Subject: Benchtop nitrogen dry cabinet, 300 a year

We supply chip-packaging and failure-analysis labs. Between process steps they have to keep wafers in carriers, bare dies and moisture-sensitive parts dry. We would like you to design a clear-sided benchtop dry cabinet, purged with nitrogen. Staff should see the contents without opening it, set the humidity they want and read the actual value from the front.

It stands in a bench bay 550 mm wide, 550 mm deep and 380 mm high, door shut. One person lifts it in, so 12 kg at most. We need at least 50 litres inside. It must take our stiff flat trays, 403 wide, 375 deep and 6 mm thick, on ten or more levels no further than 15 mm apart. Two trays may be loaded at once, with 5 kg spread over each. The front opening should be at least 220 mm high.

The door is worked with one hand, with no more than 40 N, and opens at least 120 degrees.

Nitrogen arrives in 6.35 mm plastic tube at 1 bar. If a regulator fails, the inlet sees 7 bar and must hold. Power comes from our 12 V adapters, which give 0.5 A through a 5.5 x 2.1 mm barrel plug. At 1 bar the cabinet should go from 50% to 10% relative humidity within 45 minutes. After that it should use gas only when it needs to, let no room air back in, and stop the gas if the power fails.

The rooms are ISO class 7, at 15 to 35 °C. The cabinet is wiped down with water and mild detergent.

We plan 300 a year. The build cost should stay under 700 euro each, with no more than 10,000 euro of tooling in total.

The designer's answer:

**What the trays and the bay leave us**

The tray sets the width. It needs an opening a little over 403 mm and a chamber wider still, to hold supports beside it. I take a body 435 wide, 457 deep and 337 high. With 6 mm walls the inside is 423 x 445 x 322 mm, or 60 litres.

The load cases are 50 N on each of two trays, the push of the door seal, the door's own weight on its hinges, and 7 bar in the inlet.

**A clear box without moulds**

Glass is the first alternative. This shell holds about 5.4 million mm³ of sheet. In 6 mm glass that is 13.5 kg before there is a door, and the limit is 12. In acrylic it is 6.4 kg. A moulded plastic box would need a tool that the 10,000 euro cannot pay for. So the shell is routed from flat cast acrylic and solvent-cemented.

Floor and top lie in 2 mm rebates in the sides. The router then sets the width, whatever the sheet's real thickness. The front frame is one piece, so no joint crosses the face that the door seals on.

No thread is cut in acrylic. Hinge and rack screws go into closed steel sleeve nuts bonded into the walls, so no thread leads through the gas wall. The catch screws go into bonded inserts.

**Thirteen levels in wire**

Cemented ledges would put 26 more glued joints in the chamber, and they could not come out for washing. I use two welded racks of 304 wire instead, with thirteen 3 mm wires each at 12 mm pitch. That leaves 9 mm between wires for a 6 mm tray.

The wires are cranked inwards, to 20 mm from the uprights' seats, so the tray overlaps their centreline by 11 mm a side and clears the uprights by 4. A stiff tray bears near the cranks. Each wire end takes 12.5 N at about 23.2 mm from its weld: 290 Nmm over 2.65 mm³ is 109 MPa. Even where the weld anneals it, 304 wire yields only at about 205. Each of the eight rack screws passes 12.5 N to a 6 mm sleeve in a 6 mm wall, or 0.35 MPa. Cast acrylic can hold about 5 MPa for good.

Each weld may see the same 290 Nmm in twisting. Sunk 0.04 mm into its upright, a wire would hold by a patch of some 0.9 x 0.7 mm, or 0.084 mm³: over 3,000 MPa in shear, which no steel bears. So the welder sinks it 0.6 mm, a fifth of its thickness. The patch is then some 3.2 x 2.4 mm, or 3.7 mm³, and sees 78 MPa. Even annealed 304 yields only at about 120 MPa in shear.

**One latch, and a door stiff enough for it**

Two latches would squeeze the seal more evenly, but the door must work with one hand. One latch at mid-height therefore has to press the whole edge, and the door must not bow away from it.

A bare 5 mm acrylic door fails here. On the latch side, a 60 mm strip of it is some 44 times less stiff than the same width of 1.5 mm steel with a folded 10.5 mm rim. With some 190 N spread round 1,446 mm of seal, or 0.13 N/mm, and a stiffness of 2.0 million N mm², its ends would bow away by 0.13 x 146⁴ / (8 x 2.0 million) = 3.7 mm. That is more than the seal is squeezed. So the door is a folded 304 frame with an acrylic window behind it.

The window floats on six sleeves of 6 mm in 7 mm holes. Over 20 K, acrylic and steel part by about 0.4 mm across the 390 mm between the holes, and that play absorbs it.

The seal is a hollow rubber profile, 8.5 mm high and squeezed by 3 mm, or 35%. I estimate 95 N at the latch and 25% squeeze where the door bows most.

The latch is a toggle of lever, link and pawl in a base. The pawl's nose swings under a bridge on the body and draws the door in by up to 7 mm. The link then passes 2.4 mm beyond dead centre, so the seal's own push keeps the latch shut. A spring helps, and also holds the latch open.

Die-cast zinc would suit these shapes, but dies for five pieces would consume the tooling money. At 300 a year they are milled from brass and chromed. That asks for inside corners of cutter radius and reamed pin holes.

**Hinges outside the body**

The door weighs about 2 kg: steel 0.85, window 0.73, the rest latch, hinges and seal. Its centre lies some 240 mm from the pins. With hinges 200 mm apart, each sees 20 x 240 / 200 = 24 N sideways. The shut seal also pushes each hinge forwards with about 47 N, half the latch's load. A 6 mm acrylic strip outside the left wall carries them and gives their sleeve nuts 12 mm of depth. The pins stand outboard of the door's edge, so the open door leaves the opening free.

**Gas in at the top, out at the bottom**

A constant bleed would be simplest, but it wastes gas. A normally closed solenoid valve, run by a humidity controller, opens only above the set point, and its spring shuts it when power fails.

A 0.5 mm jet passes about 3.7 l/min at 1 bar. One chamber volume takes 60.6 / 3.7 = 16.4 minutes, and going from 50% to 10% takes ln 5 times that, or 26 minutes with good mixing. A 0.35 mm jet would halve the flow and need over 50.

The gas leaves through a relief valve low on the right wall. Its spring would have to push with one millinewton, so a ball's weight does the job: 1.0 mN over a 4.24 mm seat circle is 71 Pa.

**Controls behind the clear front**

On top of the cabinet, a 37.5 mm module would leave 5.5 mm under the bay's ceiling and need its own openings for sensor and gas. I hang it inside, above the trays, where the display reads through the front frame. The sensor sits on a 5 x 32 mm finger of the circuit board, below the warm housing and some 130 mm forward of the gas inlet.

Buttons, socket and inlet pass through the right wall. A foam pad inside and a painted plate outside clamp the wall between them. Two 10 mm posts fix the pad's thickness at 3 mm. Housing, cover and plate are laser-cut 304, and the first two are folded.

**Bought parts**

The main ones are the solenoid valve, push-in elbow, socket, sealed buttons, display, relief ball, pins, screws, sleeve nuts, clinch parts, O-ring and copper rings. The brass stem and jet are turned to fit the valve's G1/8 ports.

**Order of assembly**

1. Cement the shell, front frame and strips. When cured, bond in the sleeve nuts and inserts and cement on the relief valve.
2. Weld the racks, pass them in through the front and screw them down.
3. Build the module, leak-testing the valve with its stem and jet at 7 bar. Bring it in through the opening and push its stem through the wall. Add plate and elbow.
4. Build the door, hang it, and set the catch in its slots 1 mm from the door's edge.

**Check against the brief**

- Seeing and reading from the front: met. Setting from the front: missed, as the buttons sit on the right side, about 50 mm back. They must move into the front frame, above the door and beside the module, with longer bushes, sealed holes and leads that plug in once the module is in place. Where the board takes that plug, and how the leads leave the cover, has still to be worked out.
- Bay: met. 480 wide over hinge knuckles and elbow, 491 deep over the latch, 337 high.
- Mass: met, about 9.5 kg.
- Volume: met, 60 litres.
- Trays: met. The opening is 406 wide, with thirteen levels 12 mm apart.
- Tray load: to be tested, on weld samples that are broken and on a loaded rack. Wires, welds and walls hold by calculation under 50 N on a stiff, centred tray. Pushed forward to the window, it puts 17 N on each front wire end and 107 MPa on the weld, near its limit of 120. The trays' own weight, which the buyer must tell us, has still to be added; the wires may have to be thicker. A limp tray would load the wires at mid-span, where they are much weaker.
- Opening height: met. It is 273 mm, of which 241 is clear of the sensor finger.
- Door angle: met, 201 degrees. Inside the bay, 120 degrees needs the latch at its front edge and 35 mm free beside the hinges.
- One hand, 40 N: to be tested; I estimate 27 N.
- Tube and plug: met by the elbow and socket.
- 7 bar: to be tested on every valve assembly, and at the elbow once it is fitted. The chamber itself may then reach an estimated 0.6 kPa.
- 0.5 A: met, about 2.5 W or 0.21 A.
- Drying time: to be tested; 26 minutes calculated.
- Gas off without power: met by the normally closed valve. Gas on demand: to be tested with the controller's software.
- No room air back in: to be tested on the relief valve, the door seal, the foam pad and the moved buttons' seals.
- Room and washing: met for 15 to 35 °C, as the window's play takes the 20 K, and for water and mild detergent, which acrylic and 304 stand, with buttons and socket to IP67; suitability for ISO class 7 is to be tested. Alcohol crazes acrylic, so a label on the door's steel frame, below the window, warns against it. The model leaves the label out.
- Cost and tooling: not costed. Flat routed panels, laser-cut sheet and a latch without dies serve both. Quotes must be in before release, with the seal's extrusion die and the racks' welding jig counted as tooling.

Four weak spots remain. The door has no stay, and an estimated 25 N on its edge at full swing would bend the hinge leaves; a stay must be added. Changing the seal means taking the window off. The sensor sits slightly warmer than the chamber and reads low, so the controller adds an offset, which is set against a reference hygrometer. Dry acrylic charges up and can harm bare dies, yet the racks have no earth: a lead must be added, and the buyer asked for the labs' static rules.

The model that follows still has the buttons on the side. I won't release the cabinet for building until they are moved and the stay and earth lead are in.

design.py (build123d, millimetres) builds the pieces and their assembly, and ends with product, the parts list, where each made piece names the folder of its shop programs. Its other words: bodies: what moves as one, the first standing still; joins: how the copies of a body hold; joints: a tree, each at 0 in the pose drawn; after: joints that move first; holds_by: the pair that keeps a setting, or hand, or load; stops: copies that meet at the end of a range; loops: pins that close a linkage; springs: their two ends; order: each copy with the way it comes from, and how far; show: about six seconds of the product at work; bends: pressed aside as the other moves; carries: the load of its use; yearly: how many are made in a year; spec: the ratings, loads, sizes and flows of such a product; harnesses: wires and cables with their ends, holds and runs, cut to length. Part 1 of 2:

FILE: design.py
"""Benchtop acrylic nitrogen dry cabinet with a humidity-controlled purge."""
from math import acos, asin, atan2, cos, degrees, dist, hypot, radians, sin, sqrt, tan

from build123d import *


# Shell: y = 0 is its front face
WIDTH, DEPTH, TOP, WALL = 435, 457, 337, 6
RUNNER_W, RUNNER_L, RUNNER_T, RUNNER_R = 25, 451, 3, 5
HEIGHT, INNER_W, INNER_D = TOP - RUNNER_T, WIDTH - 2 * WALL, DEPTH - 2 * WALL
MID_Y, MID_Z, INNER_X, OUTER_X = DEPTH / 2, RUNNER_T + HEIGHT / 2, INNER_W / 2, WIDTH / 2
OPENING_W, OPENING_H, OPENING_R = 406, 273, 6  # a shelf passes with 1.5 a side
REBATE = 2  # floor and top lie in the sides, so that the router sets the width whatever the sheet's thickness
HINGE_STRIP_W, CATCH_STRIP_W, CATCH_STRIP_T = 36, 25, 12.7
M3_CLOSE, M3_CLEAR, M4_CLOSE, M4_CLEAR, CLINCH_HOLE = 3.2, 3.4, 4.2, 4.5, 4.2

# Closed M4 sleeve nuts: the screws clamp steel on their ends, and no thread leads through the gas wall
SLEEVE_D, SLEEVE_HOLE, SLEEVE_HEAD, SLEEVE_HEAD_T, SLEEVE_FLOOR, RACK_NUT_L, RACK_NUT_HEAD = 6, 6.2, 12, 1.5, 2.5, 7, 8
HINGE_NUT_L, WINDOW_NUT_L, WINDOW_HOLE, WASHER_T, DOOR_STUD_L, INSERT_L = 2 * WALL, 7, 7, 3, 12, 12

# Racks: a stiff shelf of 403 x 375 bears on each wire beside its two cranks
RACK_Y, RACK_Z, RACK_SPAN, RACK_SCREW_PITCH, RACK_LEDGE = 230, 170, 300, 180, 20
UPRIGHT_D, UPRIGHT_L, EYE_L = 5, 191, 10
EYE_T, EYE_W, EYE_BLEND = 0.4 * UPRIGHT_D, 1.96 * UPRIGHT_D, 1.2 * UPRIGHT_D
WIRE_D, WIRE_COUNT, WIRE_PITCH, CRANK_ANGLE, CRANK_R, WIRE_TAIL = 3, 13, 12, 40, 5, 2
SET_DOWN = 0.6  # a jig holds the span while the welder sinks each wire so far into its upright

# Door
DOOR_W, DOOR_H, DOOR_X, DOOR_FACE, DOOR_Z, DOOR_RIM, STEEL = 441, 298, -2, -12, 154, 10.5, 1.5
CORNER_SEAM = 0.5
LONG_RIM = DOOR_W - 2 * (STEEL + CORNER_SEAM)
SIGHT_W, SIGHT_H, SIGHT_X = 329, 222, -6.5
GASKET_W, GASKET_H, GASKET_WALL, GASKET_GRIP = 431, 292, 1, 6
BULB_D, BULB_WALL = 8.5, 1.2  # 45 Shore A; squeezed 25 to 35% as the door bows, with 95 N on the latch
WINDOW_W, WINDOW_H, WINDOW_T = GASKET_W - 2 * GASKET_WALL, GASKET_H - 2 * GASKET_WALL, 5

# Hinges
HINGE_L, HINGE_PITCH, HINGE_SCREW_PITCH, LEAF_EDGE_X, NUT_X = 51, 200, 24.5, -191, -198
LEAF_T, HINGE_PIN_D, KNUCKLE_PLAY, KNUCKLE_GAP, CURL = 2.5, 5, 0.3, 0.4, 285
KNUCKLE_PITCH, KNUCKLE_NECK = (HINGE_L + KNUCKLE_GAP) / 5, 5.8
HINGE_X, HINGE_Y = -OUTER_X - WALL - LEAF_T - HINGE_PIN_D / 2, 3  # the pin stands behind the door
BODY_LEAF_L, BODY_LEAF_SCREW, KNUCKLE_NOTCH = 33, 24, 6

# Latch: x along the door from LATCH_X, y out of the door's face
LATCH_X, LATCH_TOP, PIN_D, PRESS_HOLE, RUN_HOLE, SIDE_PLAY = 211.5, 22, 3, 2.98, 3.07, 0.2
PAWL_PIN, KNUCKLE_PIN = (1, 10), (-14, 18)
LEVER_PIN, LINK_PIN = (-43, 8.5), (-31, 15)  # the toggle lies 2.4 past dead centre: 27 N at the grip shut it, 8 N trip it
KNUCKLE_R, GRIP_UNDER, GRIP_END, GRIP_ROOT, ARCH_TOP, CUTTER_R = LATCH_TOP - KNUCKLE_PIN[1], 16.5, -93, -66, 17.3, 4.5
LEVER_TIP, HEEL, ARCH, PAWL_BACK = [(-103, 13.5), (-100.5, 11)], (-46, -39.5), (-35, -27), [(5.5, 8.5), (4, 16), (-3, LATCH_TOP)]
LINK_L = dist(LEVER_PIN, LINK_PIN)
BASE_W, BASE_H, BASE_BACK, BASE_FRONT, BASE_FLOOR, SILL, SILL_X = 29, 20, -54, 4.5, 5, 1, -4
LEVER_W, TONGUE_W, LINK_R, LINK_ROOF, LINK_ROOM, FORK_ROOT, PAWL_SHOULDER = 18, 9, 3.2, 19, -50, -19, -9.5
LEVER_TAPER = [(-45, LEVER_W / 2), (-59, 6.5), (LEVER_TIP[0][0], 5)]  # x, half width
NOSE_X, NOSE_TOP, PAWL_HUB, CHANNEL_R, POCKET_R, FORK_R = 14.5, PAWL_BACK[0][1], 4.5, 6.5, 3.3, 1.6
HEEL_LEAD = 1.2  # chamfers on heel and cheeks lead the lever back into the base
SPRING_X, SPRING_FOOT, SPRING_L, SPRING_SEAT = -10, 1, 14.5, 7  # under the pawl's tongue; it holds the lever open or shut
SPRING_D, SPRING_WIRE, SPRING_COILS, SPRING_FREE = 6.5, 0.9, 11, 25
LATCH_SCREWS, BASE_SLOTS = (-34, -20), [(BASE_BACK - CHANNEL_R - 1, BASE_FLOOR, CHANNEL_R), (SILL_X, SILL, POCKET_R)]
CATCH_W, CATCH_L, CATCH_FOOT, CATCH_SCREW_PITCH = 10, 52, 10, 38
CATCH_GAP, CATCH_SLOT = 1, 7  # the catch slides 1.5 each way, and is set so far from the door's edge
BRIDGE_W, BRIDGE_L, BRIDGE_T, BRIDGE_GAP = 7, 26.5, 4, 22.5
DOOR_PRESS = -0.08  # degrees: the door goes so much further into its gasket as the toggle passes dead centre
CATCH_X, BRIDGE_UNDER = DOOR_X + DOOR_W / 2 + CATCH_GAP + CATCH_W / 2, NOSE_TOP - DOOR_FACE

# Relief valve: heights from its port
RELIEF_Y, RELIEF_Z, RELIEF_W, RELIEF_TOP, RELIEF_BOTTOM = 41, 21, 11, 32, -6
SPIGOT_D, PORT_D, THROAT_D, SEAT_D, SEAT_Z, CAGE_D, VENT_Z = 7.8, 4.8, 4, 5.6, 16, 6.4, 19.5
BREATHER_D, BREATHER_Z = 3, 25  # it keeps the cage above the ball at the room's pressure
RELIEF_VENTS = [(PORT_D, VENT_Z), (BREATHER_D, BREATHER_Z)]
BALL_D, CAP_D, CAP_HOLE, CAP_L, CAP_LEAD, SPIGOT_HOLE = 6, 7.9, 8, 5, 0.2, 8
BALL_Z = SEAT_Z - SEAT_D / 2 + BALL_D / sqrt(2)

# Control module: x back from the shell's front, y up from BOX_Z, z out through the right wall
BOX_Z, BOX_FRONT, BOX_L, BOX_H, BOX_W, SHEET = 309, 7, 150, 41, 37.5, 1
BOX_MID, BOX_BACK, COVER_PLAY = BOX_FRONT + BOX_L / 2, BOX_FRONT + BOX_L, 0.6
CHASSIS_H, CHASSIS_W = BOX_H - 2 * SHEET - COVER_PLAY, BOX_W - SHEET - COVER_PLAY
LIP_L, LIP_W, LIP_RELIEF, COVER_SCREW_PITCH, COVER_SCREW_IN, CORNER_R = 84, 14, 1.5, 68, 8.5, 1.5
PLATE_FRONT, PLATE_L, PLATE_H, PLATE_T = 26, 139, 40, 1
PAD_T, POST_L, POST_TAP, POST_ROOM = 4.5, 10, 4, 6  # the face plate is screwed onto two blind posts, which set the pad's squeeze
PAD_FITTED = POST_L - SHEET - WALL
BUTTONS, SOCKET, INLET, BOX_SCREWS = [(44, -2), (57.5, -2)], (85, -2), (146, 7), [(32, -12.5), (135, 12.5)]
BUTTON_HOLE, SOCKET_HOLE, PLUG_HOLE, NUT_ROOM = 7.2, 8.2, 12.2, 13
INLET_HOLE, INLET_ROOM, INLET_LEAD, LEAD_ANGLE = 12, 13, 13.2, 60  # the O-ring's bore has a lead-in
DISPLAY_W, DISPLAY_H, DISPLAY_T, DISPLAY_UP, DISPLAY_IN, DISPLAY_PLAY = 28, 10, 6, 11, 18.5, 0.8
BOARD_W, BOARD_H, BOARD_T, BOARD_HOLES = 33, 37, 1.6, [(-11, -13), (9.5, -13)]
PROBE_W, PROBE_L, PROBE_ROOM = 5, 32, 1.2  # a finger of the board holds the humidity sensor below the warm housing
VENT_X, VENT_L, VENT_W, VENT_PITCH, VENT_COUNT, JET_HOLE = 29, 22, 2.5, 6, 4, 18
VALVE_L, VALVE_W, VALVE_IN, VALVE_SEAT, VALVE_LIFT, VALVE_SCREWS = 26, 20, 20.5, 7, 1, [(-3, -6.5), (3, 6.5)]
PIPE_D, PIPE_PITCH, PIPE_L, PIPE_LEAD, NECK_D, NECK_L = 9.73, 0.907, 7, 0.7, 8.4, 1.6  # G1/8 to ISO 228
RING_D, RING_BORE, RING_T = 13.5, 10.2, 1  # DIN 7603 ring between each hexagon and the valve
HEX_AF, STEM_HEX, STEM_D, STEM_OUT, STEM_LEAD, STEM_BORE, ELBOW_THREAD, STEM_TAP = 14, 5, 11.8, 5, 0.5, 3, 6, 7
STEM_L = VALVE_IN - VALVE_L / 2 - RING_T + PAD_FITTED + WALL + PLATE_T + STEM_OUT
GROOVE_D, GROOVE_W, GROOVE_Z = 9.6, 2, STEM_L - STEM_OUT - PLATE_T - WALL / 2  # for an O-ring 9.5 x 1.5
JET_D, JET_L, RESTRICTOR_HEX = 0.5, 2.5, 8  # 3.7 l/min at 1 bar
ELBOW_H, ELBOW_NECK, ELBOW_D, ELBOW_REACH, ELBOW_DROOP, STUD_AF, STUD_HEX, STUD_L = 13, 9.5, 12.5, 15, 30, 10, 4, 5
COIL_TOP, PLUNGER_L, SOCKET_TAGS, BUTTON_TAGS, TAG_PITCH, BUTTON_STROKE = 34, 17, 15.5, 15, 4, 1
TUBE_BORE = 6.6  # push-in socket for 1/4 inch (6.35) tube

UP, DOWN = (Align.CENTER, Align.CENTER, Align.MIN), (Align.CENTER, Align.CENTER, Align.MAX)
CUT = Mode.SUBTRACT


def pair(pitch, middle=0):
    return [middle - pitch / 2, middle + pitch / 2]


RACK_SCREWS = [(y, z) for y in pair(RACK_SPAN, RACK_Y) for z in pair(RACK_SCREW_PITCH, RACK_Z)]
HINGE_SCREWS = [z for middle in pair(HINGE_PITCH) for z in pair(HINGE_SCREW_PITCH, middle)]
DOOR_SCREWS = [(NUT_X, z) for z in HINGE_SCREWS] + [(LATCH_X + x, 0) for x in LATCH_SCREWS]
INLET_IN_WALL = MID_Y - INLET[0], BOX_Z + INLET[1] - MID_Z


def rod(d, start, end, plane=Plane.XY):
    """A cylinder along a plane's normal."""
    return Solid.make_cylinder(d / 2, end - start, plane.offset(start))


def outline(*corners):
    """A polygon, counter-clockwise; a corner's third number is its radius."""
    with BuildSketch() as s:
        Polygon(*[c[:2] for c in corners], align=None)
        for x, y, radius in (c for c in corners if len(c) == 3):
            fillet(s.vertices().sort_by_distance((x, y, 0))[0], radius)
    return s.sketch


def channel(width, depth, t):
    """Section of a folded U: its back on y = 0, its legs down, inside radius t."""
    with BuildSketch() as u:
        with Locations((0, -depth)):
            RectangleRounded(width, 2 * depth, 2 * t)
            RectangleRounded(width - 2 * t, 2 * (depth - t), t, mode=CUT)
            Rectangle(width, depth, align=(Align.CENTER, Align.MAX), mode=CUT)
    return u.sketch


def plate(length, width, t, *holes, corner=0):
    """A flat piece about its middle; each of holes is (diameter, places)."""
    with BuildPart() as p:
        with BuildSketch():
            RectangleRounded(length, width, corner) if corner else Rectangle(length, width)
            for d, places in holes:
                with Locations(*places):
                    Circle(d / 2, mode=CUT)
        extrude(amount=t)
    return p.part


def shifted(places, dx, dy):
    return [(x + dx, y + dy) for x, y in places]


# ---- Shell

def make_deck():
    """Floor and top."""
    return plate(INNER_W + 2 * REBATE, INNER_D, WALL)


def make_back():
    return plate(WIDTH, HEIGHT, WALL)


def make_runner():
    return plate(RUNNER_L, RUNNER_W, RUNNER_T, corner=RUNNER_R)


def side_wall(hand):
    """Its inner face is up; x runs back (1) or forward (-1)."""
    with BuildPart() as p:
        add(plate(INNER_D, HEIGHT, WALL, (SLEEVE_HOLE, [(hand * (y - MID_Y), z - MID_Z) for y, z in RACK_SCREWS])))
        with Locations((0, 0, WALL)), GridLocations(0, HEIGHT - WALL, 1, 2):
            Box(INNER_D, WALL, REBATE, align=DOWN, mode=CUT)
    return p.part


def make_left_side():
    with BuildPart() as p:
        add(side_wall(1))
        with Locations(*[(HINGE_Y + BODY_LEAF_SCREW - MID_Y, DOOR_Z - MID_Z + z) for z in HINGE_SCREWS]):
            Hole(SLEEVE_HOLE / 2)
    return p.part


def control_openings():
    """Room for buttons, socket, inlet and screws in the wall and its pad."""
    with BuildSketch() as s:
        SlotArc(Edge.make_line(*BUTTONS), NUT_ROOM)
        for d, places in (NUT_ROOM, [SOCKET]), (INLET_HOLE, [INLET]), (POST_ROOM, BOX_SCREWS):
            with Locations(*places):
                Circle(d / 2)
    return s.sketch


def make_right_side():
    with BuildPart() as p:
        add(side_wall(-1))
        with BuildSketch(Plane((MID_Y, -MID_Z, WALL), x_dir=(-1, 0, 0), z_dir=(0, 0, -1))):
            with Locations((0, BOX_Z)):
                add(control_openings())
            with Locations((RELIEF_Y, RELIEF_Z)):
                Circle(SPIGOT_HOLE / 2)
        extrude(amount=WALL, dir=(0, 0, -1), mode=CUT)
        with Locations((*INLET_IN_WALL, WALL)):
            CounterSinkHole(INLET_HOLE / 2, INLET_LEAD / 2, counter_sink_angle=LEAD_ANGLE)
    return p.part


def make_front_frame():
    with BuildPart() as p:
        with BuildSketch():
            Rectangle(WIDTH, HEIGHT)
            with Locations((0, DOOR_Z - MID_Z)):
                RectangleRounded(OPENING_W, OPENING_H, OPENING_R, mode=CUT)
        extrude(amount=WALL)
    return p.part


def make_hinge_strip():
    across = HINGE_Y + BODY_LEAF_SCREW - HINGE_STRIP_W / 2
    with BuildPart() as p:
        add(plate(HINGE_STRIP_W, HEIGHT, WALL, (SLEEVE_HOLE, [(across, DOOR_Z - MID_Z + z) for z in HINGE_SCREWS])))
        with BuildSketch(), Locations(*[(-HINGE_STRIP_W / 2, z) for z in pair(HINGE_PITCH, DOOR_Z - MID_Z)]):
            SlotOverall(HINGE_L, 2 * KNUCKLE_NOTCH, rotation=90)
        extrude(amount=WALL, mode=CUT)
    return p.part


def make_catch_strip():
    with BuildPart() as p:
        Box(CATCH_STRIP_W, HEIGHT, CATCH_STRIP_T, align=UP)
        with BuildSketch(Plane.YZ.offset(-CATCH_STRIP_W / 2)):
            with Locations(*[(z, CATCH_X - OUTER_X) for z in pair(CATCH_SCREW_PITCH, DOOR_Z - MID_Z)]):
                Circle(SLEEVE_HOLE / 2)
        extrude(amount=INSERT_L, mode=CUT)
    return p.part


# ---- Racks

def make_rack_upright():
    """Its ends are pressed flat to the wall's side, +x. Drawn as welded, with the dents that the wires leave."""
    shoulder, wire = UPRIGHT_L / 2 - EYE_L, make_rack_wire()
    with BuildPart() as p:
        Cylinder(UPRIGHT_D / 2, shoulder - EYE_BLEND, align=UP)
        with BuildSketch(Plane.XY.offset(shoulder - EYE_BLEND)):
            Circle(UPRIGHT_D / 2)
        with BuildSketch(Plane.XY.offset(shoulder)) as eye:
            with Locations(((UPRIGHT_D - EYE_T) / 2, 0)):
                Rectangle(EYE_T, EYE_W)
        loft()
        extrude(eye.sketch, EYE_L)
        with Locations(Location((0, 0, RACK_SCREW_PITCH / 2), (0, 90, 0))):
            Hole(M4_CLEAR / 2)
        mirror(about=Plane.XY)
        add([Pos(UPRIGHT_D / 2, -RACK_SPAN / 2, (k - WIRE_COUNT // 2) * WIRE_PITCH) * wire for k in range(WIRE_COUNT)], mode=CUT)
    return p.part


def rack_wire_path():
    """x = 0 is the eyes' seat; each slanted leg crosses an upright."""
    a, apart = radians(CRANK_ANGLE), (UPRIGHT_D + WIRE_D) / 2 - SET_DOWN
    x = -UPRIGHT_D / 2 - apart * cos(a) + WIRE_TAIL * sin(a)
    y = RACK_SPAN / 2 + apart * sin(a) + WIRE_TAIL * cos(a)
    crank = y - (RACK_LEDGE + x) / tan(a)
    with BuildLine() as path:
        FilletPolyline((x, -y), (-RACK_LEDGE, -crank), (-RACK_LEDGE, crank), (x, y), radius=CRANK_R)
    return path.wire()


def make_rack_wire():
    path = rack_wire_path()
    with BuildPart() as p:
        with BuildSketch(Plane(path @ 0, z_dir=path % 0)):
            Circle(WIRE_D / 2)
        sweep(path=path)
    return p.part


# ---- Door: z out of its face

def make_door_frame():  # the rims close at the corners, but for a relief where the bends meet
    with BuildPart() as p:
        for plane, across, along, rim in (Plane.XZ, DOOR_W, DOOR_H, DOOR_H), (Plane.YZ, DOOR_H, DOOR_W, LONG_RIM):
            with BuildSketch(plane):
                add(channel(across, DOOR_RIM, STEEL))
            extrude(amount=along / 2 - 2 * STEEL, both=True)
            with BuildSketch(plane), Locations((0, -DOOR_RIM)), GridLocations(across - STEEL, 0, 2, 1):
                Rectangle(STEEL, DOOR_RIM - 2 * STEEL, align=(Align.CENTER, Align.MIN))
            extrude(amount=rim / 2, both=True)
        with BuildSketch():
            with Locations((SIGHT_X - DOOR_X, 0)):
                RectangleRounded(SIGHT_W, SIGHT_H, 1)
            with Locations(*shifted(DOOR_SCREWS, -DOOR_X, 0)):
                Circle(M4_CLOSE / 2)
        extrude(amount=-STEEL, mode=CUT)
    return p.part


def make_window():
    """It floats on six sleeves, under foam washers."""
    with BuildPart() as p:
        add(plate(WINDOW_W, WINDOW_H, WINDOW_T, (WINDOW_HOLE, DOOR_SCREWS)))
        with BuildSketch(Plane.XY.offset(WINDOW_T)):  # rebate for the gasket's foot
            Rectangle(WINDOW_W, WINDOW_H)
            Rectangle(WINDOW_W - 2 * GASKET_GRIP, WINDOW_H - 2 * GASKET_GRIP, mode=CUT)
        extrude(amount=-GASKET_WALL, mode=CUT)
    return p.part


def gasket_section():
    """An e, drawn free: its hook grips the window's edge, its bulb meets the shell. x inward, y from the window's back."""
    with BuildSketch() as s:
        with Locations((0, -BULB_D / 2)):
            Rectangle(BULB_D / 2, BULB_D / 2, align=Align.MIN)
        Rectangle(GASKET_GRIP, WINDOW_T, align=Align.MIN)
        with Locations((GASKET_WALL, 0)):
            Rectangle(GASKET_GRIP, WINDOW_T - GASKET_WALL, align=Align.MIN, mode=CUT)
        with Locations((BULB_D / 2, -BULB_D / 2)):
            Circle(BULB_D / 2)
            Circle(BULB_D / 2 - BULB_WALL, mode=CUT)
    return s.sketch


def gasket(length):
    with BuildPart() as p:
        with BuildSketch(Plane.YZ):
            add(gasket_section())
        extrude(amount=length / 2, both=True)
        for side in -1, 1:
            split(bisect_by=Plane((side * length / 2, 0, 0), z_dir=(-side, -1, 0)))
    return p.part


def make_long_gasket():
    return gasket(GASKET_W)


def make_short_gasket():
    return gasket(GASKET_H)


# ---- Hinges: about the pin

def knuckles(bore, count, hand):
    """Curls that leave the leaf at +x and wind left (1) or right (-1)."""
    with BuildPart() as p:
        with BuildSketch(Plane.XZ):
            with Locations(((bore + LEAF_T) / 2, 0)), GridLocations(0, 2 * KNUCKLE_PITCH, 1, count):
                Rectangle(LEAF_T, KNUCKLE_PITCH - KNUCKLE_GAP)
        roots = list(p.pending_faces)
        revolve(axis=Axis((0, 0, 0), (0, 0, hand)), revolution_arc=CURL)
        extrude(roots, KNUCKLE_NECK, dir=(0, -hand, 0))
    return p.part


def make_body_leaf():
    with BuildPart() as p:
        with BuildSketch(Plane.YZ.offset(HINGE_PIN_D / 2)):
            with Locations((KNUCKLE_NECK, 0)):
                Rectangle(BODY_LEAF_L - KNUCKLE_NECK, HINGE_L, align=(Align.MIN, Align.CENTER))
            with Locations(*[(BODY_LEAF_SCREW, z) for z in pair(HINGE_SCREW_PITCH)]):
                Circle(M4_CLEAR / 2, mode=CUT)
        extrude(amount=LEAF_T)
        add(knuckles(HINGE_PIN_D, 3, -1))
    return p.part


def make_door_leaf():
    """It wraps round the door's edge."""
    side, face, edge = (HINGE_PIN_D + KNUCKLE_PLAY) / 2, DOOR_FACE - LEAF_T - HINGE_Y, LEAF_EDGE_X - HINGE_X
    with BuildPart() as p:
        with BuildSketch():
            add(outline((side, face, 2 * LEAF_T), (edge, face), (edge, face + LEAF_T), (side + LEAF_T, face + LEAF_T, LEAF_T),
                        (side + LEAF_T, -KNUCKLE_NECK), (side, -KNUCKLE_NECK)))
        extrude(amount=HINGE_L / 2, both=True)
        with Locations(Plane.XZ), Locations(*[(NUT_X - HINGE_X, z) for z in pair(HINGE_SCREW_PITCH)]):
            Hole(M4_CLEAR / 2)
        add(knuckles(HINGE_PIN_D + KNUCKLE_PLAY, 2, 1))
    return p.part


# ---- Latch: base, link, lever and pawl are a four-bar toggle

SPRING_AXIS = Plane((SPRING_X, SPRING_FOOT, 0), z_dir=(0, 1, 0))


def pocket(start, fits, radius):
    """A milled slot, with side play, that runs out at the latch's front."""
    with BuildSketch() as s, Locations((start, 0)):
        RectangleRounded(NOSE_X - start, fits + SIDE_PLAY, radius, align=(Align.MIN, Align.CENTER))
    return Plane.XZ * s.sketch


def lead_ins(height, width):
    """Section of the chamfers on two edges that run along the latch."""
    with BuildSketch(Plane.YZ) as s, Locations((height, 0)), GridLocations(0, width, 1, 2):
        RegularPolygon(HEEL_LEAD, 4)
    return s.sketch


def base_profile():
    return outline((BASE_BACK, 0), (BASE_FRONT, 0), (BASE_FRONT, BASE_H, 8), (BASE_BACK + 7, BASE_H, 6), (BASE_BACK, 8, 6))


def make_latch_base():
    with BuildPart() as p:
        extrude(base_profile(), BASE_W / 2, both=True)
        for start, floor, radius in BASE_SLOTS:
            extrude(Pos(0, floor) * pocket(start, LEVER_W, radius), -BASE_H, mode=CUT)
        extrude(lead_ins(BASE_H, LEVER_W + SIDE_PLAY), BASE_BACK, both=True, mode=CUT)
        add(rod(SPRING_SEAT, 0, SPRING_L, SPRING_AXIS), mode=CUT)
        with Locations(PAWL_PIN, LINK_PIN):
            Hole(PRESS_HOLE / 2)
        with Locations(Plane.XZ), Locations(*[(x, 0) for x in LATCH_SCREWS]):
            Hole(4 / 2)  # M4
    return p.part


def lever_profile():
    """Fork, finger grip with a turned-in tip, the heel that stops on the base, and an arch over the link's pin."""
    end, under, eye = KNUCKLE_PIN[0] + KNUCKLE_R, KNUCKLE_PIN[1] - KNUCKLE_R, KNUCKLE_R - 0.1
    return outline((end, LATCH_TOP, eye), (GRIP_END, LATCH_TOP, 8), *[(*corner, 1) for corner in LEVER_TIP],
                   (GRIP_END + 2, GRIP_UNDER, 6), (GRIP_ROOT, GRIP_UNDER, 10), *[(x, BASE_FLOOR, 3) for x in HEEL],
                   *[(x, ARCH_TOP, CUTTER_R) for x in ARCH], (KNUCKLE_PIN[0] - 2, under, 3), (end, under, eye))


def make_latch_lever():
    with BuildPart() as p:
        extrude(lever_profile(), LEVER_W / 2, both=True)
        with BuildSketch(Plane.XZ):
            Polygon(*LEVER_TAPER, (LEVER_TAPER[-1][0], LEVER_W / 2), align=None)
            mirror(about=Plane.XZ)
        extrude(amount=LATCH_TOP, dir=(0, 1, 0), mode=CUT)
        extrude(pocket(FORK_ROOT, TONGUE_W, FORK_R), -LATCH_TOP, mode=CUT)
        extrude(pocket(LINK_ROOM, TONGUE_W, POCKET_R), -LINK_ROOF, mode=CUT)
        extrude(lead_ins(BASE_FLOOR, LEVER_W), BASE_BACK, both=True, mode=CUT)
        with Locations(KNUCKLE_PIN, LEVER_PIN):
            Hole(PRESS_HOLE / 2)
    return p.part


def pawl_profile():
    """Tongue, hub, sloping back, and the nose that swings in under the catch's bridge and draws the door in by up to 7."""
    end, under, eye = KNUCKLE_PIN[0] - KNUCKLE_R, KNUCKLE_PIN[1] - KNUCKLE_R, KNUCKLE_R - 0.1
    back, belly = PAWL_PIN[0] - PAWL_HUB, PAWL_PIN[1] - PAWL_HUB
    return outline((end, LATCH_TOP, eye), (end, under, eye), (back, under, CUTTER_R), (back, belly, eye),
                   (NOSE_X, belly, 1), (NOSE_X, NOSE_TOP, 0.5), *[(*corner, CUTTER_R) for corner in PAWL_BACK])


def make_latch_pawl():
    with BuildPart() as p:
        extrude(pawl_profile(), LEVER_W / 2, both=True)
        split(bisect_by=Plane.YZ.offset(PAWL_SHOULDER))
        extrude(pawl_profile(), TONGUE_W / 2, both=True)
        add(rod(SPRING_SEAT, 0, SPRING_L, SPRING_AXIS), mode=CUT)
        with Locations(PAWL_PIN, KNUCKLE_PIN):
            Hole(RUN_HOLE / 2)
    return p.part


def link_profile():
    with BuildSketch() as s:
        SlotCenterToCenter(LINK_L, 2 * LINK_R)
    return s.sketch


def make_latch_link():
    with BuildPart() as p:
        extrude(link_profile(), TONGUE_W / 2, both=True)
        with GridLocations(LINK_L, 0, 2, 1):
            Hole(RUN_HOLE / 2)
    return p.part


def make_latch_spring():
    return make_sleeve(SPRING_D - 2 * SPRING_WIRE, (SPRING_D, 0, SPRING_L))


def catch_slots():
    with BuildSketch(Plane.XZ) as s, GridLocations(CATCH_SCREW_PITCH, 0, 2, 1):
        SlotOverall(CATCH_SLOT, M4_CLEAR, rotation=90)
    return s.sketch


def catch_profile():
    half = [(BRIDGE_GAP / 2, BRIDGE_UNDER, FORK_R), (BRIDGE_GAP / 2, 0), (CATCH_L / 2, 0), (CATCH_L / 2, CATCH_FOOT, 2),
            (BRIDGE_L / 2, CATCH_FOOT, FORK_R), (BRIDGE_L / 2, BRIDGE_UNDER + BRIDGE_T, 2)]
    return outline(*half, *[(-x, *rest) for x, *rest in reversed(half)])


def make_catch():
    with BuildPart() as p:
        extrude(catch_profile(), CATCH_W / 2, both=True)
        with Locations((0, CATCH_FOOT, BRIDGE_W - CATCH_W / 2)):  # the bridge stands back from the door
            Box(CATCH_L, CATCH_L, CATCH_W, align=(Align.CENTER, Align.MIN, Align.MIN), mode=CUT)
        extrude(catch_slots(), CATCH_FOOT, dir=(0, 1, 0), mode=CUT)
    return p.part


# ---- Relief valve: 71 Pa lifts the ball off its 90 degree seat; it rises in its close cage like a piston, and uncovers the vent

def make_relief_body():
    with BuildPart() as p:
        with BuildSketch(Plane.YZ), Locations((0, RELIEF_BOTTOM)):
            RectangleRounded(RELIEF_W, RELIEF_TOP - RELIEF_BOTTOM, 1, align=(Align.CENTER, Align.MIN))
        extrude(amount=RELIEF_W / 2, both=True)
        add(rod(SPIGOT_D, -RELIEF_W / 2 - WALL, 0, Plane.YZ))
        add(rod(PORT_D, -RELIEF_W / 2 - WALL, PORT_D / 2, Plane.YZ), mode=CUT)
        add([rod(THROAT_D, 0, SEAT_Z), rod(CAGE_D, SEAT_Z, RELIEF_TOP), rod(CAP_HOLE, RELIEF_TOP - CAP_L, RELIEF_TOP)], mode=CUT)
        with Locations((0, 0, SEAT_Z)):
            Cone(0, SEAT_D / 2, SEAT_D / 2, align=DOWN, mode=CUT)
        add([rod(d, 0, RELIEF_W, Plane((0, 0, z), z_dir=(0, 1, 0))) for d, z in RELIEF_VENTS], mode=CUT)
    return p.part


def make_relief_cap():
    with BuildPart() as p:
        Cylinder(CAP_D / 2, CAP_L, align=DOWN)
        chamfer(p.edges().sort_by(Axis.Z)[0], CAP_LEAD)
    return p.part


# ---- Control module

FRONT_END = Plane((BOX_FRONT, 0, -DISPLAY_IN), x_dir=(0, 0, 1), z_dir=(-1, 0, 0))
BACK_END = Plane((BOX_BACK, INLET[1], -VALVE_IN), x_dir=(0, 0, 1), z_dir=(-1, 0, 0))
UNDERSIDE = Plane((BOX_MID, -CHASSIS_H / 2, -COVER_SCREW_IN), x_dir=(1, 0, 0), z_dir=(0, -1, 0))
CHASSIS_HOLES = (BUTTON_HOLE, BUTTONS), (SOCKET_HOLE, [SOCKET]), (INLET_ROOM, [INLET]), (CLINCH_HOLE, BOX_SCREWS)


def make_chassis():
    with BuildPart() as p:
        with BuildSketch(Plane.XZ), Locations((BOX_MID, 0)):
            add(channel(BOX_L, CHASSIS_W, SHEET))
        extrude(amount=CHASSIS_H / 2, both=True)
        fillet(p.edges().filter_by(Axis.X).group_by(Axis.Z)[0], CORNER_R)
        with BuildSketch():
            with Locations(*[(BOX_MID, y) for y in pair(CHASSIS_H)]):
                Rectangle(LIP_L + 2 * LIP_RELIEF, 6 * SHEET)
            for d, places in CHASSIS_HOLES:
                with Locations(*places):
                    Circle(d / 2)
        extrude(amount=-SHEET, mode=CUT)
        with BuildSketch(Plane.YZ.offset(BOX_MID)):
            add(channel(CHASSIS_H, LIP_W, SHEET))
            Rectangle(CHASSIS_H - 6 * SHEET, 2 * SHEET, mode=CUT)
        extrude(amount=LIP_L / 2, both=True)
        with BuildSketch(FRONT_END):
            with Locations((0, DISPLAY_UP)):
                Rectangle(DISPLAY_W + DISPLAY_PLAY, DISPLAY_H + DISPLAY_PLAY)
            with Locations(*BOARD_HOLES):
                Circle(CLINCH_HOLE / 2)
        with BuildSketch(BACK_END), Locations(*VALVE_SCREWS):
            Circle(M3_CLEAR / 2)
        with BuildSketch(UNDERSIDE), GridLocations(COVER_SCREW_PITCH, 0, 2, 1):
            Circle(CLINCH_HOLE / 2)
        extrude(amount=SHEET, both=True, mode=CUT)
    return p.part


def vents():  # for the board's heat and the sounder
    with BuildSketch() as s, Locations((VENT_X, 0)), GridLocations(VENT_PITCH, 0, VENT_COUNT, 1):
        SlotOverall(VENT_L, VENT_W, rotation=90)
    return s.sketch


def probe_notch():  # in the cover's lower edge
    with BuildSketch() as s, Locations((BOX_FRONT + DISPLAY_T + BOARD_T / 2, 0)):
        RectangleRounded(BOARD_T + 2 * PROBE_ROOM, 2 * (DISPLAY_IN - BOARD_W / 2 + PROBE_W + PROBE_ROOM), 1)
    return s.sketch


def make_cover():
    with BuildPart() as p:
        with BuildSketch(Plane.YZ.offset(BOX_FRONT)), Locations((COVER_PLAY / 2, -BOX_W)):
            add(channel(BOX_H, BOX_W, SHEET), rotation=180)
        extrude(amount=BOX_L)
        with BuildSketch(Plane.XY.offset(-BOX_W)):
            add(vents())
            with Locations(INLET):
                Circle(JET_HOLE / 2)
        with BuildSketch(UNDERSIDE):
            with Locations((-BOX_MID, COVER_SCREW_IN - BOX_W / 2)):
                add(vents())
            with Locations((-BOX_MID, COVER_SCREW_IN)):
                add(probe_notch())
            with GridLocations(COVER_SCREW_PITCH, 0, 2, 1):
                Circle(M3_CLEAR / 2)
        extrude(amount=SHEET, mode=CUT)
    return p.part


def make_wall_pad():
    """Closed-cell foam that seals the module round the wall's openings; drawn free."""
    with BuildPart() as p:
        with BuildSketch():
            with Locations((PLATE_FRONT, 0)):
                RectangleRounded(BOX_BACK - PLATE_FRONT, CHASSIS_H, CORNER_R, align=(Align.MIN, Align.CENTER))
            add(control_openings(), mode=CUT)
        extrude(amount=PAD_T)
    return p.part


def make_face_plate():
    holes = (BUTTON_HOLE, BUTTONS), (PLUG_HOLE, [SOCKET]), (INLET_ROOM, [INLET]), (M3_CLOSE, BOX_SCREWS)
    return plate(PLATE_L, PLATE_H, PLATE_T, *[(d, shifted(at, -PLATE_FRONT - PLATE_L / 2, 0)) for d, at in holes], corner=CORNER_R)


def board_outline():
    x, y = BOARD_W / 2, BOARD_H / 2
    return outline((x, y), (-x, y), (-x, -y), (x - PROBE_W, -y, 1), (x - PROBE_W, -y - PROBE_L, 1), (x, -y - PROBE_L, 1))


def make_board():
    with BuildPart() as p:
        extrude(board_outline(), BOARD_T)
        with Locations(*BOARD_HOLES):
            Hole(M3_CLOSE / 2)
    return p.part


def port_end(hexagon):
    """A hexagon on z = 0, which is its sealing face, with a relieved G1/8 thread below."""
    with BuildPart() as p:
        with BuildSketch():
            RegularPolygon(HEX_AF / 2, 6, major_radius=False)
        extrude(amount=hexagon)
        add([rod(NECK_D, -NECK_L, 0), rod(PIPE_D, -PIPE_L, -NECK_L)])
        chamfer(p.edges().sort_by(Axis.Z)[0], PIPE_LEAD)
    return p.part


def make_inlet_stem():
    with BuildPart() as p:
        add([port_end(STEM_HEX), rod(STEM_D, STEM_HEX, STEM_L)])
        chamfer(p.edges().sort_by(Axis.Z)[-1], STEM_LEAD)
        with BuildSketch(Plane.XY.offset(GROOVE_Z)):
            Circle(STEM_D / 2)
            Circle(GROOVE_D / 2, mode=CUT)
        extrude(amount=GROOVE_W / 2, both=True, mode=CUT)
        with Locations((0, 0, STEM_L)):
            CounterBoreHole(STEM_BORE / 2, ELBOW_THREAD / 2, STEM_TAP)
    return p.part


def make_restrictor():
    with BuildPart() as p:
        add(port_end(RESTRICTOR_HEX))
        add(rod(STEM_BORE, -PIPE_L, RESTRICTOR_HEX - JET_L), mode=CUT)
        Hole(JET_D / 2)
    return p.part


# ---- Bought parts

def make_pan_screw(d, length):
    head_d, head_h = {3: (5.6, 2.4), 4: (8, 3.1)}[d]
    with BuildPart() as p:
        Cylinder(head_d / 2, head_h, align=UP)
        fillet(p.edges().sort_by(Axis.Z)[-1], head_h * 0.55)
        Cylinder(d / 2, length, align=DOWN)
        with Locations((0, 0, head_h)), PolarLocations(0, 2, angular_range=180):
            Box(d, d / 4, head_h, mode=CUT)
    return p.part


def make_cap_screw():
    with BuildPart() as p:
        add([rod(5.5, 0, 3), rod(3, -6, 0)])
        with BuildSketch(Plane.XY.offset(3)):
            RegularPolygon(2.5 / 2, 6, major_radius=False)
        extrude(amount=-1.5, mode=CUT)
    return p.part


def make_sleeve(bore, *steps):
    """Inserts, washers, standoffs, pins: each step is (diameter, from, to)."""
    with BuildPart() as p:
        add([rod(*step) for step in steps])
        if bore:
            Hole(bore / 2)
    return p.part


def make_sleeve_nut(length, head=SLEEVE_HEAD):
    with BuildPart() as p:
        Cylinder(head / 2, SLEEVE_HEAD_T, align=UP)
        fillet(p.edges().sort_by(Axis.Z)[-1], 0.9)
        Cylinder(SLEEVE_D / 2, length, align=DOWN)
        add(rod(4, -length, -SLEEVE_FLOOR), mode=CUT)
        with BuildSketch():
            RegularPolygon(3 / 2, 6, major_radius=False)
        extrude(amount=SLEEVE_HEAD_T, both=True, mode=CUT)
    return p.part


def make_port_seal():
    with BuildPart() as p:
        add(make_sleeve(RING_BORE, (RING_D, 0, RING_T)))
        chamfer(p.edges().filter_by(GeomType.CIRCLE), 0.1)
    return p.part


def make_wall_post():  # its hexagon head is pressed flush into the sheet and locks it both ways
    with BuildPart() as p:
        Cylinder(CLINCH_HOLE / 2, POST_L, align=UP)
        add(rod(3, POST_L - POST_TAP, POST_L), mode=CUT)
    return p.part


def make_nut(flats, height, bore):
    with BuildPart() as p:
        with BuildSketch():
            RegularPolygon(flats / 2, 6, major_radius=False)
            Circle(bore / 2, mode=CUT)
        extrude(amount=height)
    return p.part


def make_dome_nut():
    with BuildPart() as p:
        Cylinder(3.3, 8, align=UP)
        fillet(p.edges().sort_by(Axis.Z)[-1], 3.2)
        Cylinder(2, 4.8, align=UP, mode=CUT)
        add(make_nut(7, 3.2, 4))
    return p.part


def make_socket():
    """Its long bush brings the mouth through the wall, for a 5.5 x 2.1 x 9.5 plug."""
    with BuildPart() as p:
        add([rod(11, -11, -SHEET), rod(8, -SHEET, 9)])
        add(rod(5.8, -0.5, 9), mode=CUT)
        add(rod(2, -0.5, 8))
        with Locations((0, 0, -11)), GridLocations(0, TAG_PITCH, 1, 2):
            Box(2.2, 0.4, SOCKET_TAGS - 11, align=DOWN)
    return p.part


def make_button_body():
    with BuildPart() as p:
        add([rod(9.5, -11, -SHEET), rod(7, -SHEET, 6)])
        add(rod(5.6, 3 - BUTTON_STROKE, 6), mode=CUT)
        with Locations((0, 0, -11)), GridLocations(0, TAG_PITCH, 1, 2):
            Box(2.2, 0.4, BUTTON_TAGS - 11, align=DOWN)
    return p.part


def make_valve():
    """Ports along x, the inlet at +x; the coil stands on z."""
    with BuildPart() as p:
        Box(VALVE_L, VALVE_W, VALVE_W)
        add(rod(18, VALVE_W / 2, COIL_TOP))
        add([rod(PIPE_D, *ends, Plane.YZ) for ends in ((-13, -6), (6, 13))], mode=CUT)
        add([rod(3, *ends, Plane.YZ) for ends in ((-6, 1.5), (3, 6))], mode=CUT)
        add([rod(13, VALVE_SEAT - 1, VALVE_SEAT + 2), rod(6.2, VALVE_SEAT, VALVE_SEAT + PLUNGER_L + VALVE_LIFT)], mode=CUT)
        add(rod(4, VALVE_SEAT - 1, VALVE_SEAT))
        with Locations((0, 0), (4.5, 0)):
            Cylinder(1, VALVE_SEAT, align=UP, mode=CUT)
        with Locations(*VALVE_SCREWS):
            add(rod(3, -VALVE_W / 2, -3.5), mode=CUT)
    return p.part


ELBOW_LEG = Plane((0, 0, ELBOW_H), z_dir=(1, 0, 0))


def make_elbow_stud():
    with BuildPart() as p:
        add([make_nut(STUD_AF, STUD_HEX, STEM_BORE), make_sleeve(STEM_BORE, (ELBOW_THREAD, -STUD_L, 0))])
    return p.part


def make_elbow():
    with BuildPart() as p:
        Cylinder(ELBOW_NECK / 2, ELBOW_H + ELBOW_NECK / 2, align=UP)
        fillet(p.edges().sort_by(Axis.Z)[-1], 4)
        with BuildSketch(Plane.XY.offset(ELBOW_H)):
            add(outline((0, 0), (ELBOW_REACH, 0), (ELBOW_REACH, ELBOW_D / 2, 0.8), (4, ELBOW_D / 2, 3), (0, 4)))
        revolve(axis=Axis(ELBOW_LEG.origin, ELBOW_LEG.z_dir))
        add([rod(STEM_BORE, 0, ELBOW_H + 2), rod(STEM_BORE - 0.5, 0, 3, ELBOW_LEG), rod(TUBE_BORE, 3, ELBOW_REACH, ELBOW_LEG),
             rod(8.5, ELBOW_REACH - 4, ELBOW_REACH, ELBOW_LEG), rod(9.5, ELBOW_REACH - 4, ELBOW_REACH - 3, ELBOW_LEG)], mode=CUT)
    return p.part


# ---- Travels

def toggle_angle(knuckle):
    """The angle between lever and link, for a place of the knuckle pin."""
    lever = dist(LEVER_PIN, KNUCKLE_PIN)
    return degrees(acos((lever ** 2 + LINK_L ** 2 - dist(knuckle, LINK_PIN) ** 2) / (2 * lever * LINK_L)))

SILL_AHEAD, SILL_BELOW = BASE_FRONT - PAWL_PIN[0], PAWL_PIN[1] - SILL
PAWL_SWING = degrees(atan2(SILL_BELOW, SILL_AHEAD) - asin(PAWL_HUB / hypot(SILL_BELOW, SILL_AHEAD)))
KNUCKLE_OPEN = Vector(PAWL_PIN) + (Vector(KNUCKLE_PIN) - Vector(PAWL_PIN)).rotate(Axis.Z, -PAWL_SWING)
LEVER_SWING = round(toggle_angle(KNUCKLE_PIN) + toggle_angle((KNUCKLE_OPEN.X, KNUCKLE_OPEN.Y)), 1)
DOOR_SWING, BALL_LIFT = 201.5, RELIEF_TOP - CAP_L - BALL_Z - BALL_D / 2

# ---- Places

FLIP = Rot(180, 0, 0)
RIGHT, FRONT = Plane.YZ.location, Plane.XZ.location
DOOR = Pos(0, DOOR_FACE, DOOR_Z) * FRONT
PANE = DOOR * Pos(0, 0, -STEEL - WINDOW_T)
WINDOW_NUTS = [DOOR * Pos(*at, -STEEL - WINDOW_NUT_L) * FLIP for at in DOOR_SCREWS]
HINGES = [Pos(HINGE_X, HINGE_Y, z) for z in pair(HINGE_PITCH, DOOR_Z)]
LEAF_SCREWS = [Pos(-OUTER_X - WALL, HINGE_Y + BODY_LEAF_SCREW, DOOR_Z + z) * Rot(0, -90, 0) for z in HINGE_SCREWS]
LATCH = Pos(LATCH_X, DOOR_FACE, DOOR_Z) * FLIP
LINK = LATCH * Plane((Vector(LEVER_PIN) + Vector(LINK_PIN)) / 2, x_dir=Vector(LINK_PIN) - Vector(LEVER_PIN)).location
CATCH_SCREWS = [Pos(CATCH_X, 0, z) * FRONT for z in pair(CATCH_SCREW_PITCH, DOOR_Z)]
RACKS = [Pos(0, RACK_Y, RACK_Z) * Rot(0, 0, turn) * Pos(OUTER_X - RACK_NUT_L, 0, 0) for turn in (180, 0)]
EYES = [rack * Pos(0, y, z) * Rot(0, -90, 0) for rack in RACKS for y in pair(RACK_SPAN) for z in pair(RACK_SCREW_PITCH)]
RELIEF = Pos(OUTER_X + RELIEF_W / 2, RELIEF_Y, RELIEF_Z)
BOX = Pos(INNER_X - PAD_FITTED, 0, BOX_Z) * RIGHT
PANEL = Pos(OUTER_X + PLATE_T, 0, BOX_Z) * RIGHT
BOARD = BOX * FRONT_END.location * Pos(0, 0, -DISPLAY_T - BOARD_T)
VALVE = BOX * BACK_END.location * Pos(0, 0, SHEET + VALVE_W / 2)
COVER_SCREWS = [BOX * UNDERSIDE.location * Pos(x, 0) for x in pair(COVER_SCREW_PITCH)]
STEM, JET = (VALVE * Rot(0, turn, 0) * Pos(0, 0, VALVE_L / 2 + RING_T) for turn in (90, -90))
ELBOW = PANEL * Pos(*INLET, STEM_OUT + STUD_HEX) * Rot(0, 0, -ELBOW_DROOP)
MOUTH = ELBOW * ELBOW_LEG.location * Pos(0, 0, ELBOW_REACH)

if __name__ == "__main__":
    deck, upright, wire = make_deck(), make_rack_upright(), make_rack_wire()
    clinch_nut, stud = make_sleeve(3, (CLINCH_HOLE, -0.9, 0), (6.3, 0, 1.5)), make_sleeve(0, (4, -DOOR_STUD_L, 0))
    assembly = Compound(children=[
        *[Pos(x, MID_Y, 0) * Rot(0, 0, 90) * make_runner() for x in pair(WIDTH - RUNNER_W)],  # Runner
        *[Pos(0, MID_Y, z) * deck for z in (RUNNER_T, TOP - WALL)],  # Deck
        Pos(-OUTER_X, MID_Y, MID_Z) * RIGHT * make_left_side(),  # Left side-1
        Pos(OUTER_X, MID_Y, MID_Z) * Rot(0, 0, 180) * RIGHT * make_right_side(),  # Right side-1
        Pos(0, DEPTH, MID_Z) * FRONT * make_back(),  # Back-1
        Pos(0, WALL, MID_Z) * FRONT * make_front_frame(),  # Front frame-1
        Pos(-OUTER_X - WALL, HINGE_STRIP_W / 2, MID_Z) * RIGHT * make_hinge_strip(),  # Hinge strip-1
        Pos(OUTER_X, CATCH_STRIP_W / 2, MID_Z) * RIGHT * make_catch_strip(),  # Catch strip-1
        *[eye * FLIP * Pos(0, 0, RACK_NUT_L) * make_sleeve_nut(RACK_NUT_L, RACK_NUT_HEAD) for eye in EYES],  # Rack nut
        *[place * FLIP * Pos(0, 0, HINGE_NUT_L) * make_sleeve_nut(HINGE_NUT_L) for place in LEAF_SCREWS],  # Hinge nut
        *[place * make_sleeve(4, (SLEEVE_D, -INSERT_L, 0)) for place in CATCH_SCREWS],  # Insert
        *[rack * Pos(-UPRIGHT_D / 2, y) * Rot(turn, 0, 0) * upright
          for rack in RACKS for y, turn in zip(pair(RACK_SPAN), (180, 0))],  # Rack upright
        *[rack * Pos(0, 0, (k - WIRE_COUNT // 2) * WIRE_PITCH) * wire for rack in RACKS for k in range(WIRE_COUNT)],  # Rack wire
        *[eye * Pos(0, 0, EYE_T) * make_pan_screw(4, 6) for eye in EYES],  # Rack screw
        RELIEF * make_relief_body(),  # Relief body-1
        RELIEF * Pos(0, 0, BALL_Z) * Sphere(BALL_D / 2),  # Relief ball-1
        RELIEF * Pos(0, 0, RELIEF_TOP) * make_relief_cap(),  # Relief cap-1
        DOOR * Pos(DOOR_X, 0) * make_door_frame(),  # Door frame-1
        PANE * make_window(),  # Window-1
        *[PANE * Rot(0, 0, turn) * Pos(0, -GASKET_H / 2) * make_long_gasket() for turn in (0, 180)],  # Long gasket
        *[PANE * Rot(0, 0, turn) * Pos(0, -GASKET_W / 2) * make_short_gasket() for turn in (-90, 90)],  # Short gasket
        *[place * make_sleeve(SLEEVE_D, (SLEEVE_HEAD, -WASHER_T, 0)) for place in WINDOW_NUTS],  # Sealing washer
        *[place * make_sleeve_nut(WINDOW_NUT_L) for place in WINDOW_NUTS],  # Window nut
        *[place * Pos(0, 0, -SLEEVE_FLOOR - 0.5) * stud for place in WINDOW_NUTS],  # Door stud
        *[DOOR * Pos(NUT_X, z, LEAF_T) * make_dome_nut() for z in HINGE_SCREWS],  # Dome nut
        *[hinge * make_door_leaf() for hinge in HINGES],  # Door leaf
        *[hinge * make_body_leaf() for hinge in HINGES],  # Body leaf
        *[hinge * Pos(0, 0, -25) * make_sleeve(0, (HINGE_PIN_D, 0, 50)) for hinge in HINGES],  # Hinge pin
        *[place * Pos(0, 0, LEAF_T) * make_pan_screw(4, 8) for place in LEAF_SCREWS],  # Leaf screw
        LATCH * make_latch_base(),  # Latch base-1
        LATCH * make_latch_lever(),  # Latch lever-1
        LATCH * make_latch_pawl(),  # Latch pawl-1
        LINK * make_latch_link(),  # Latch link-1
        LATCH * SPRING_AXIS.location * make_latch_spring(),  # Latch spring-1
        *[LATCH * Pos(*at, -14) * make_sleeve(0, (PIN_D, 0, 28)) for at in (PAWL_PIN, LINK_PIN)],  # Base pin
        *[LATCH * Pos(*at, -LEVER_W / 2) * make_sleeve(0, (PIN_D, 0, LEVER_W)) for at in (KNUCKLE_PIN, LEVER_PIN)],  # Lever pin
        Plane((CATCH_X, 0, DOOR_Z), x_dir=(0, 0, -1), z_dir=(-1, 0, 0)).location * make_catch(),  # Catch-1
        *[place * Pos(0, 0, CATCH_FOOT) * make_pan_screw(4, 20) for place in CATCH_SCREWS],  # Catch screw
        BOX * make_chassis(),  # Chassis-1
        BOX * make_cover(),  # Cover-1
        BOX * make_wall_pad(),  # Wall pad-1
        PANEL * Pos(PLATE_FRONT + PLATE_L / 2, 0, -PLATE_T) * make_face_plate(),  # Face plate-1
        *[BOX * Pos(*at, -SHEET) * make_wall_post() for at in BOX_SCREWS],  # Wall post
        *[place * Pos(0, 0, -SHEET) * FLIP * clinch_nut for place in COVER_SCREWS],  # Clinch nut
        *[PANEL * Pos(*at) * make_pan_screw(3, 4) for at in BOX_SCREWS],  # Panel screw
        *[BOX * FRONT_END.location * Pos(*at) * FLIP * make_sleeve(3, (CLINCH_HOLE, 0, DISPLAY_T)) for at in BOARD_HOLES],  # Standoff
        BOARD * make_board(),  # Board-1
        BOARD * Pos(0, DISPLAY_UP, BOARD_T) * plate(DISPLAY_W, DISPLAY_H, DISPLAY_T),  # Display-1
        *[BOARD * Pos(*at) * FLIP * make_cap_screw() for at in BOARD_HOLES],  # Module screw
        *[BOX * BACK_END.location * Pos(*at) * FLIP * make_cap_screw() for at in VALVE_SCREWS],  # Module screw
        *[place * Pos(0, 0, SHEET) * make_cap_screw() for place in COVER_SCREWS],  # Module screw
        BOX * Pos(*SOCKET) * make_socket(),  # Power socket-1
        BOX * Pos(*SOCKET) * make_nut(10, 2, 8),  # Socket nut-1
        *[BOX * Pos(*at) * make_button_body() for at in BUTTONS],  # Button body
        *[BOX * Pos(*at) * make_sleeve(0, (5.5, 3, 11.5)) for at in BUTTONS],  # Button
        *[BOX * Pos(*at) * make_nut(10, 2, 7) for at in BUTTONS],  # Button nut
        VALVE * make_valve(),  # Solenoid valve-1
        VALVE * Pos(0, 0, VALVE_SEAT) * make_sleeve(0, (6, 0, PLUNGER_L)),  # Valve plunger-1
        *[port * Pos(0, 0, -RING_T) * make_port_seal() for port in (STEM, JET)],  # Port seal
        JET * make_restrictor(),  # Restrictor-1
        STEM * make_inlet_stem(),  # Inlet stem-1
        STEM * Pos(0, 0, GROOVE_Z) * Torus(5.5, 0.75),  # O-ring-1
        PANEL * Pos(*INLET, STEM_OUT) * make_elbow_stud(),  # Elbow stud-1
        ELBOW * make_elbow(),  # Elbow-1
        MOUTH * make_sleeve(TUBE_BORE, (9.5, -4, -3), (8.5, -3, 1), (11.5, 1, 2.5)),  # Elbow collar-1
    ])


def point(place, *xyz):
    return list((place * Pos(*xyz)).position)


def copies(name, last, first=1):
    return [f"{name}-{k}" for k in range(first, last + 1)]


def made(material, finish, *names, **more):
    return {name: {"folder": name.lower().replace(" ", "_"), "material": material, "finish": finish, **more} for name in names}


def unit(name, material, finish, grams, *threads):
    return {"bought": name, "material": material, "finish": finish, "grams": grams, "threads": list(threads)}


def thread(male, d, pitch, start, end, place=Pos()):
    return {"male": male, "d": d, "pitch": pitch, "from": point(place, 0, 0, start), "to": point(place, 0, 0, end)}


def sleeve_nut(length, head, grams):
    return unit(f"closed sleeve nut M4 x {length}, flat head {head}, hexagon socket 3, stainless", "stainless steel 303", "stainless steel", grams,
                thread(False, 4, 0.7, -length, -SLEEVE_FLOOR))


def put(names, way=None, travel=40):
    return {"put": [names] if isinstance(names, str) else names, **({"from": way, "travel": travel} if way else {})}


def rack_steps(side):
    wires = copies("Rack wire", side * WIRE_COUNT, (side - 1) * WIRE_COUNT + 1)
    inward = 1 if side == 1 else -1
    return [{"group": f"rack {side}", "steps": [put(copies("Rack upright", 2 * side, 2 * side - 1)), put(wires, [inward, 0, 0])]},
            {"put": [f"@rack {side}"], "path": [[50 * inward, 0, 0], [0, -DEPTH, 0]]},
            put(copies("Rack screw", 4 * side, 4 * side - 3), [inward, 0, 0])]


def tags(copy, at, depth):
    return {"on": copy, "by": "solder", "at": point(BOX, *at, -depth), "out": WEST, "row": ABOVE, "pitch": TAG_PITCH}


EAST, WEST, AHEAD, BEHIND, ABOVE, BELOW = [1, 0, 0], [-1, 0, 0], [0, -1, 0], [0, 1, 0], [0, 0, 1], [0, 0, -1]
SOLENOID = "solenoid valve 2/2, normally closed, G1/8, 7 bar, 12 V 2 W, NBR seat, with leads"
PUSH_IN = "push-in elbow M6, 1/4 inch tube, swivelling, 10 bar"
SWITCH = "sealed push button switch 7 mm, momentary, IP67, 24 V 0.1 A"
JACK = "sealed DC barrel socket, panel 5.5 x 2.1, long bush M8, IP67, two tags, 24 V 1 A"
PIPE_THREAD = thread(True, PIPE_D, PIPE_PITCH, -PIPE_L, -NECK_L)
GASKETS = copies("Long gasket", 2) + copies("Short gasket", 2)
SIDES = ["Left side-1", "Right side-1"]

product = {
    "name": "Acrylic nitrogen dry cabinet",
    "yearly": 300,
    "pieces": {
        **made("acrylic", "clear", "Runner", "Deck", "Left side", "Right side", "Back", "Front frame", "Hinge strip", "Catch strip", "Window"),
        **made("stainless steel 304", "stainless steel", "Rack upright", "Door frame", "Door leaf", "Body leaf", "Chassis", "Cover"),
        **made("stainless steel 304", "stainless steel", "Rack wire"),  # cold-drawn, not annealed
        **made("brass C360", "chrome", "Latch base", "Latch lever", "Latch pawl", "Latch link", "Catch"),
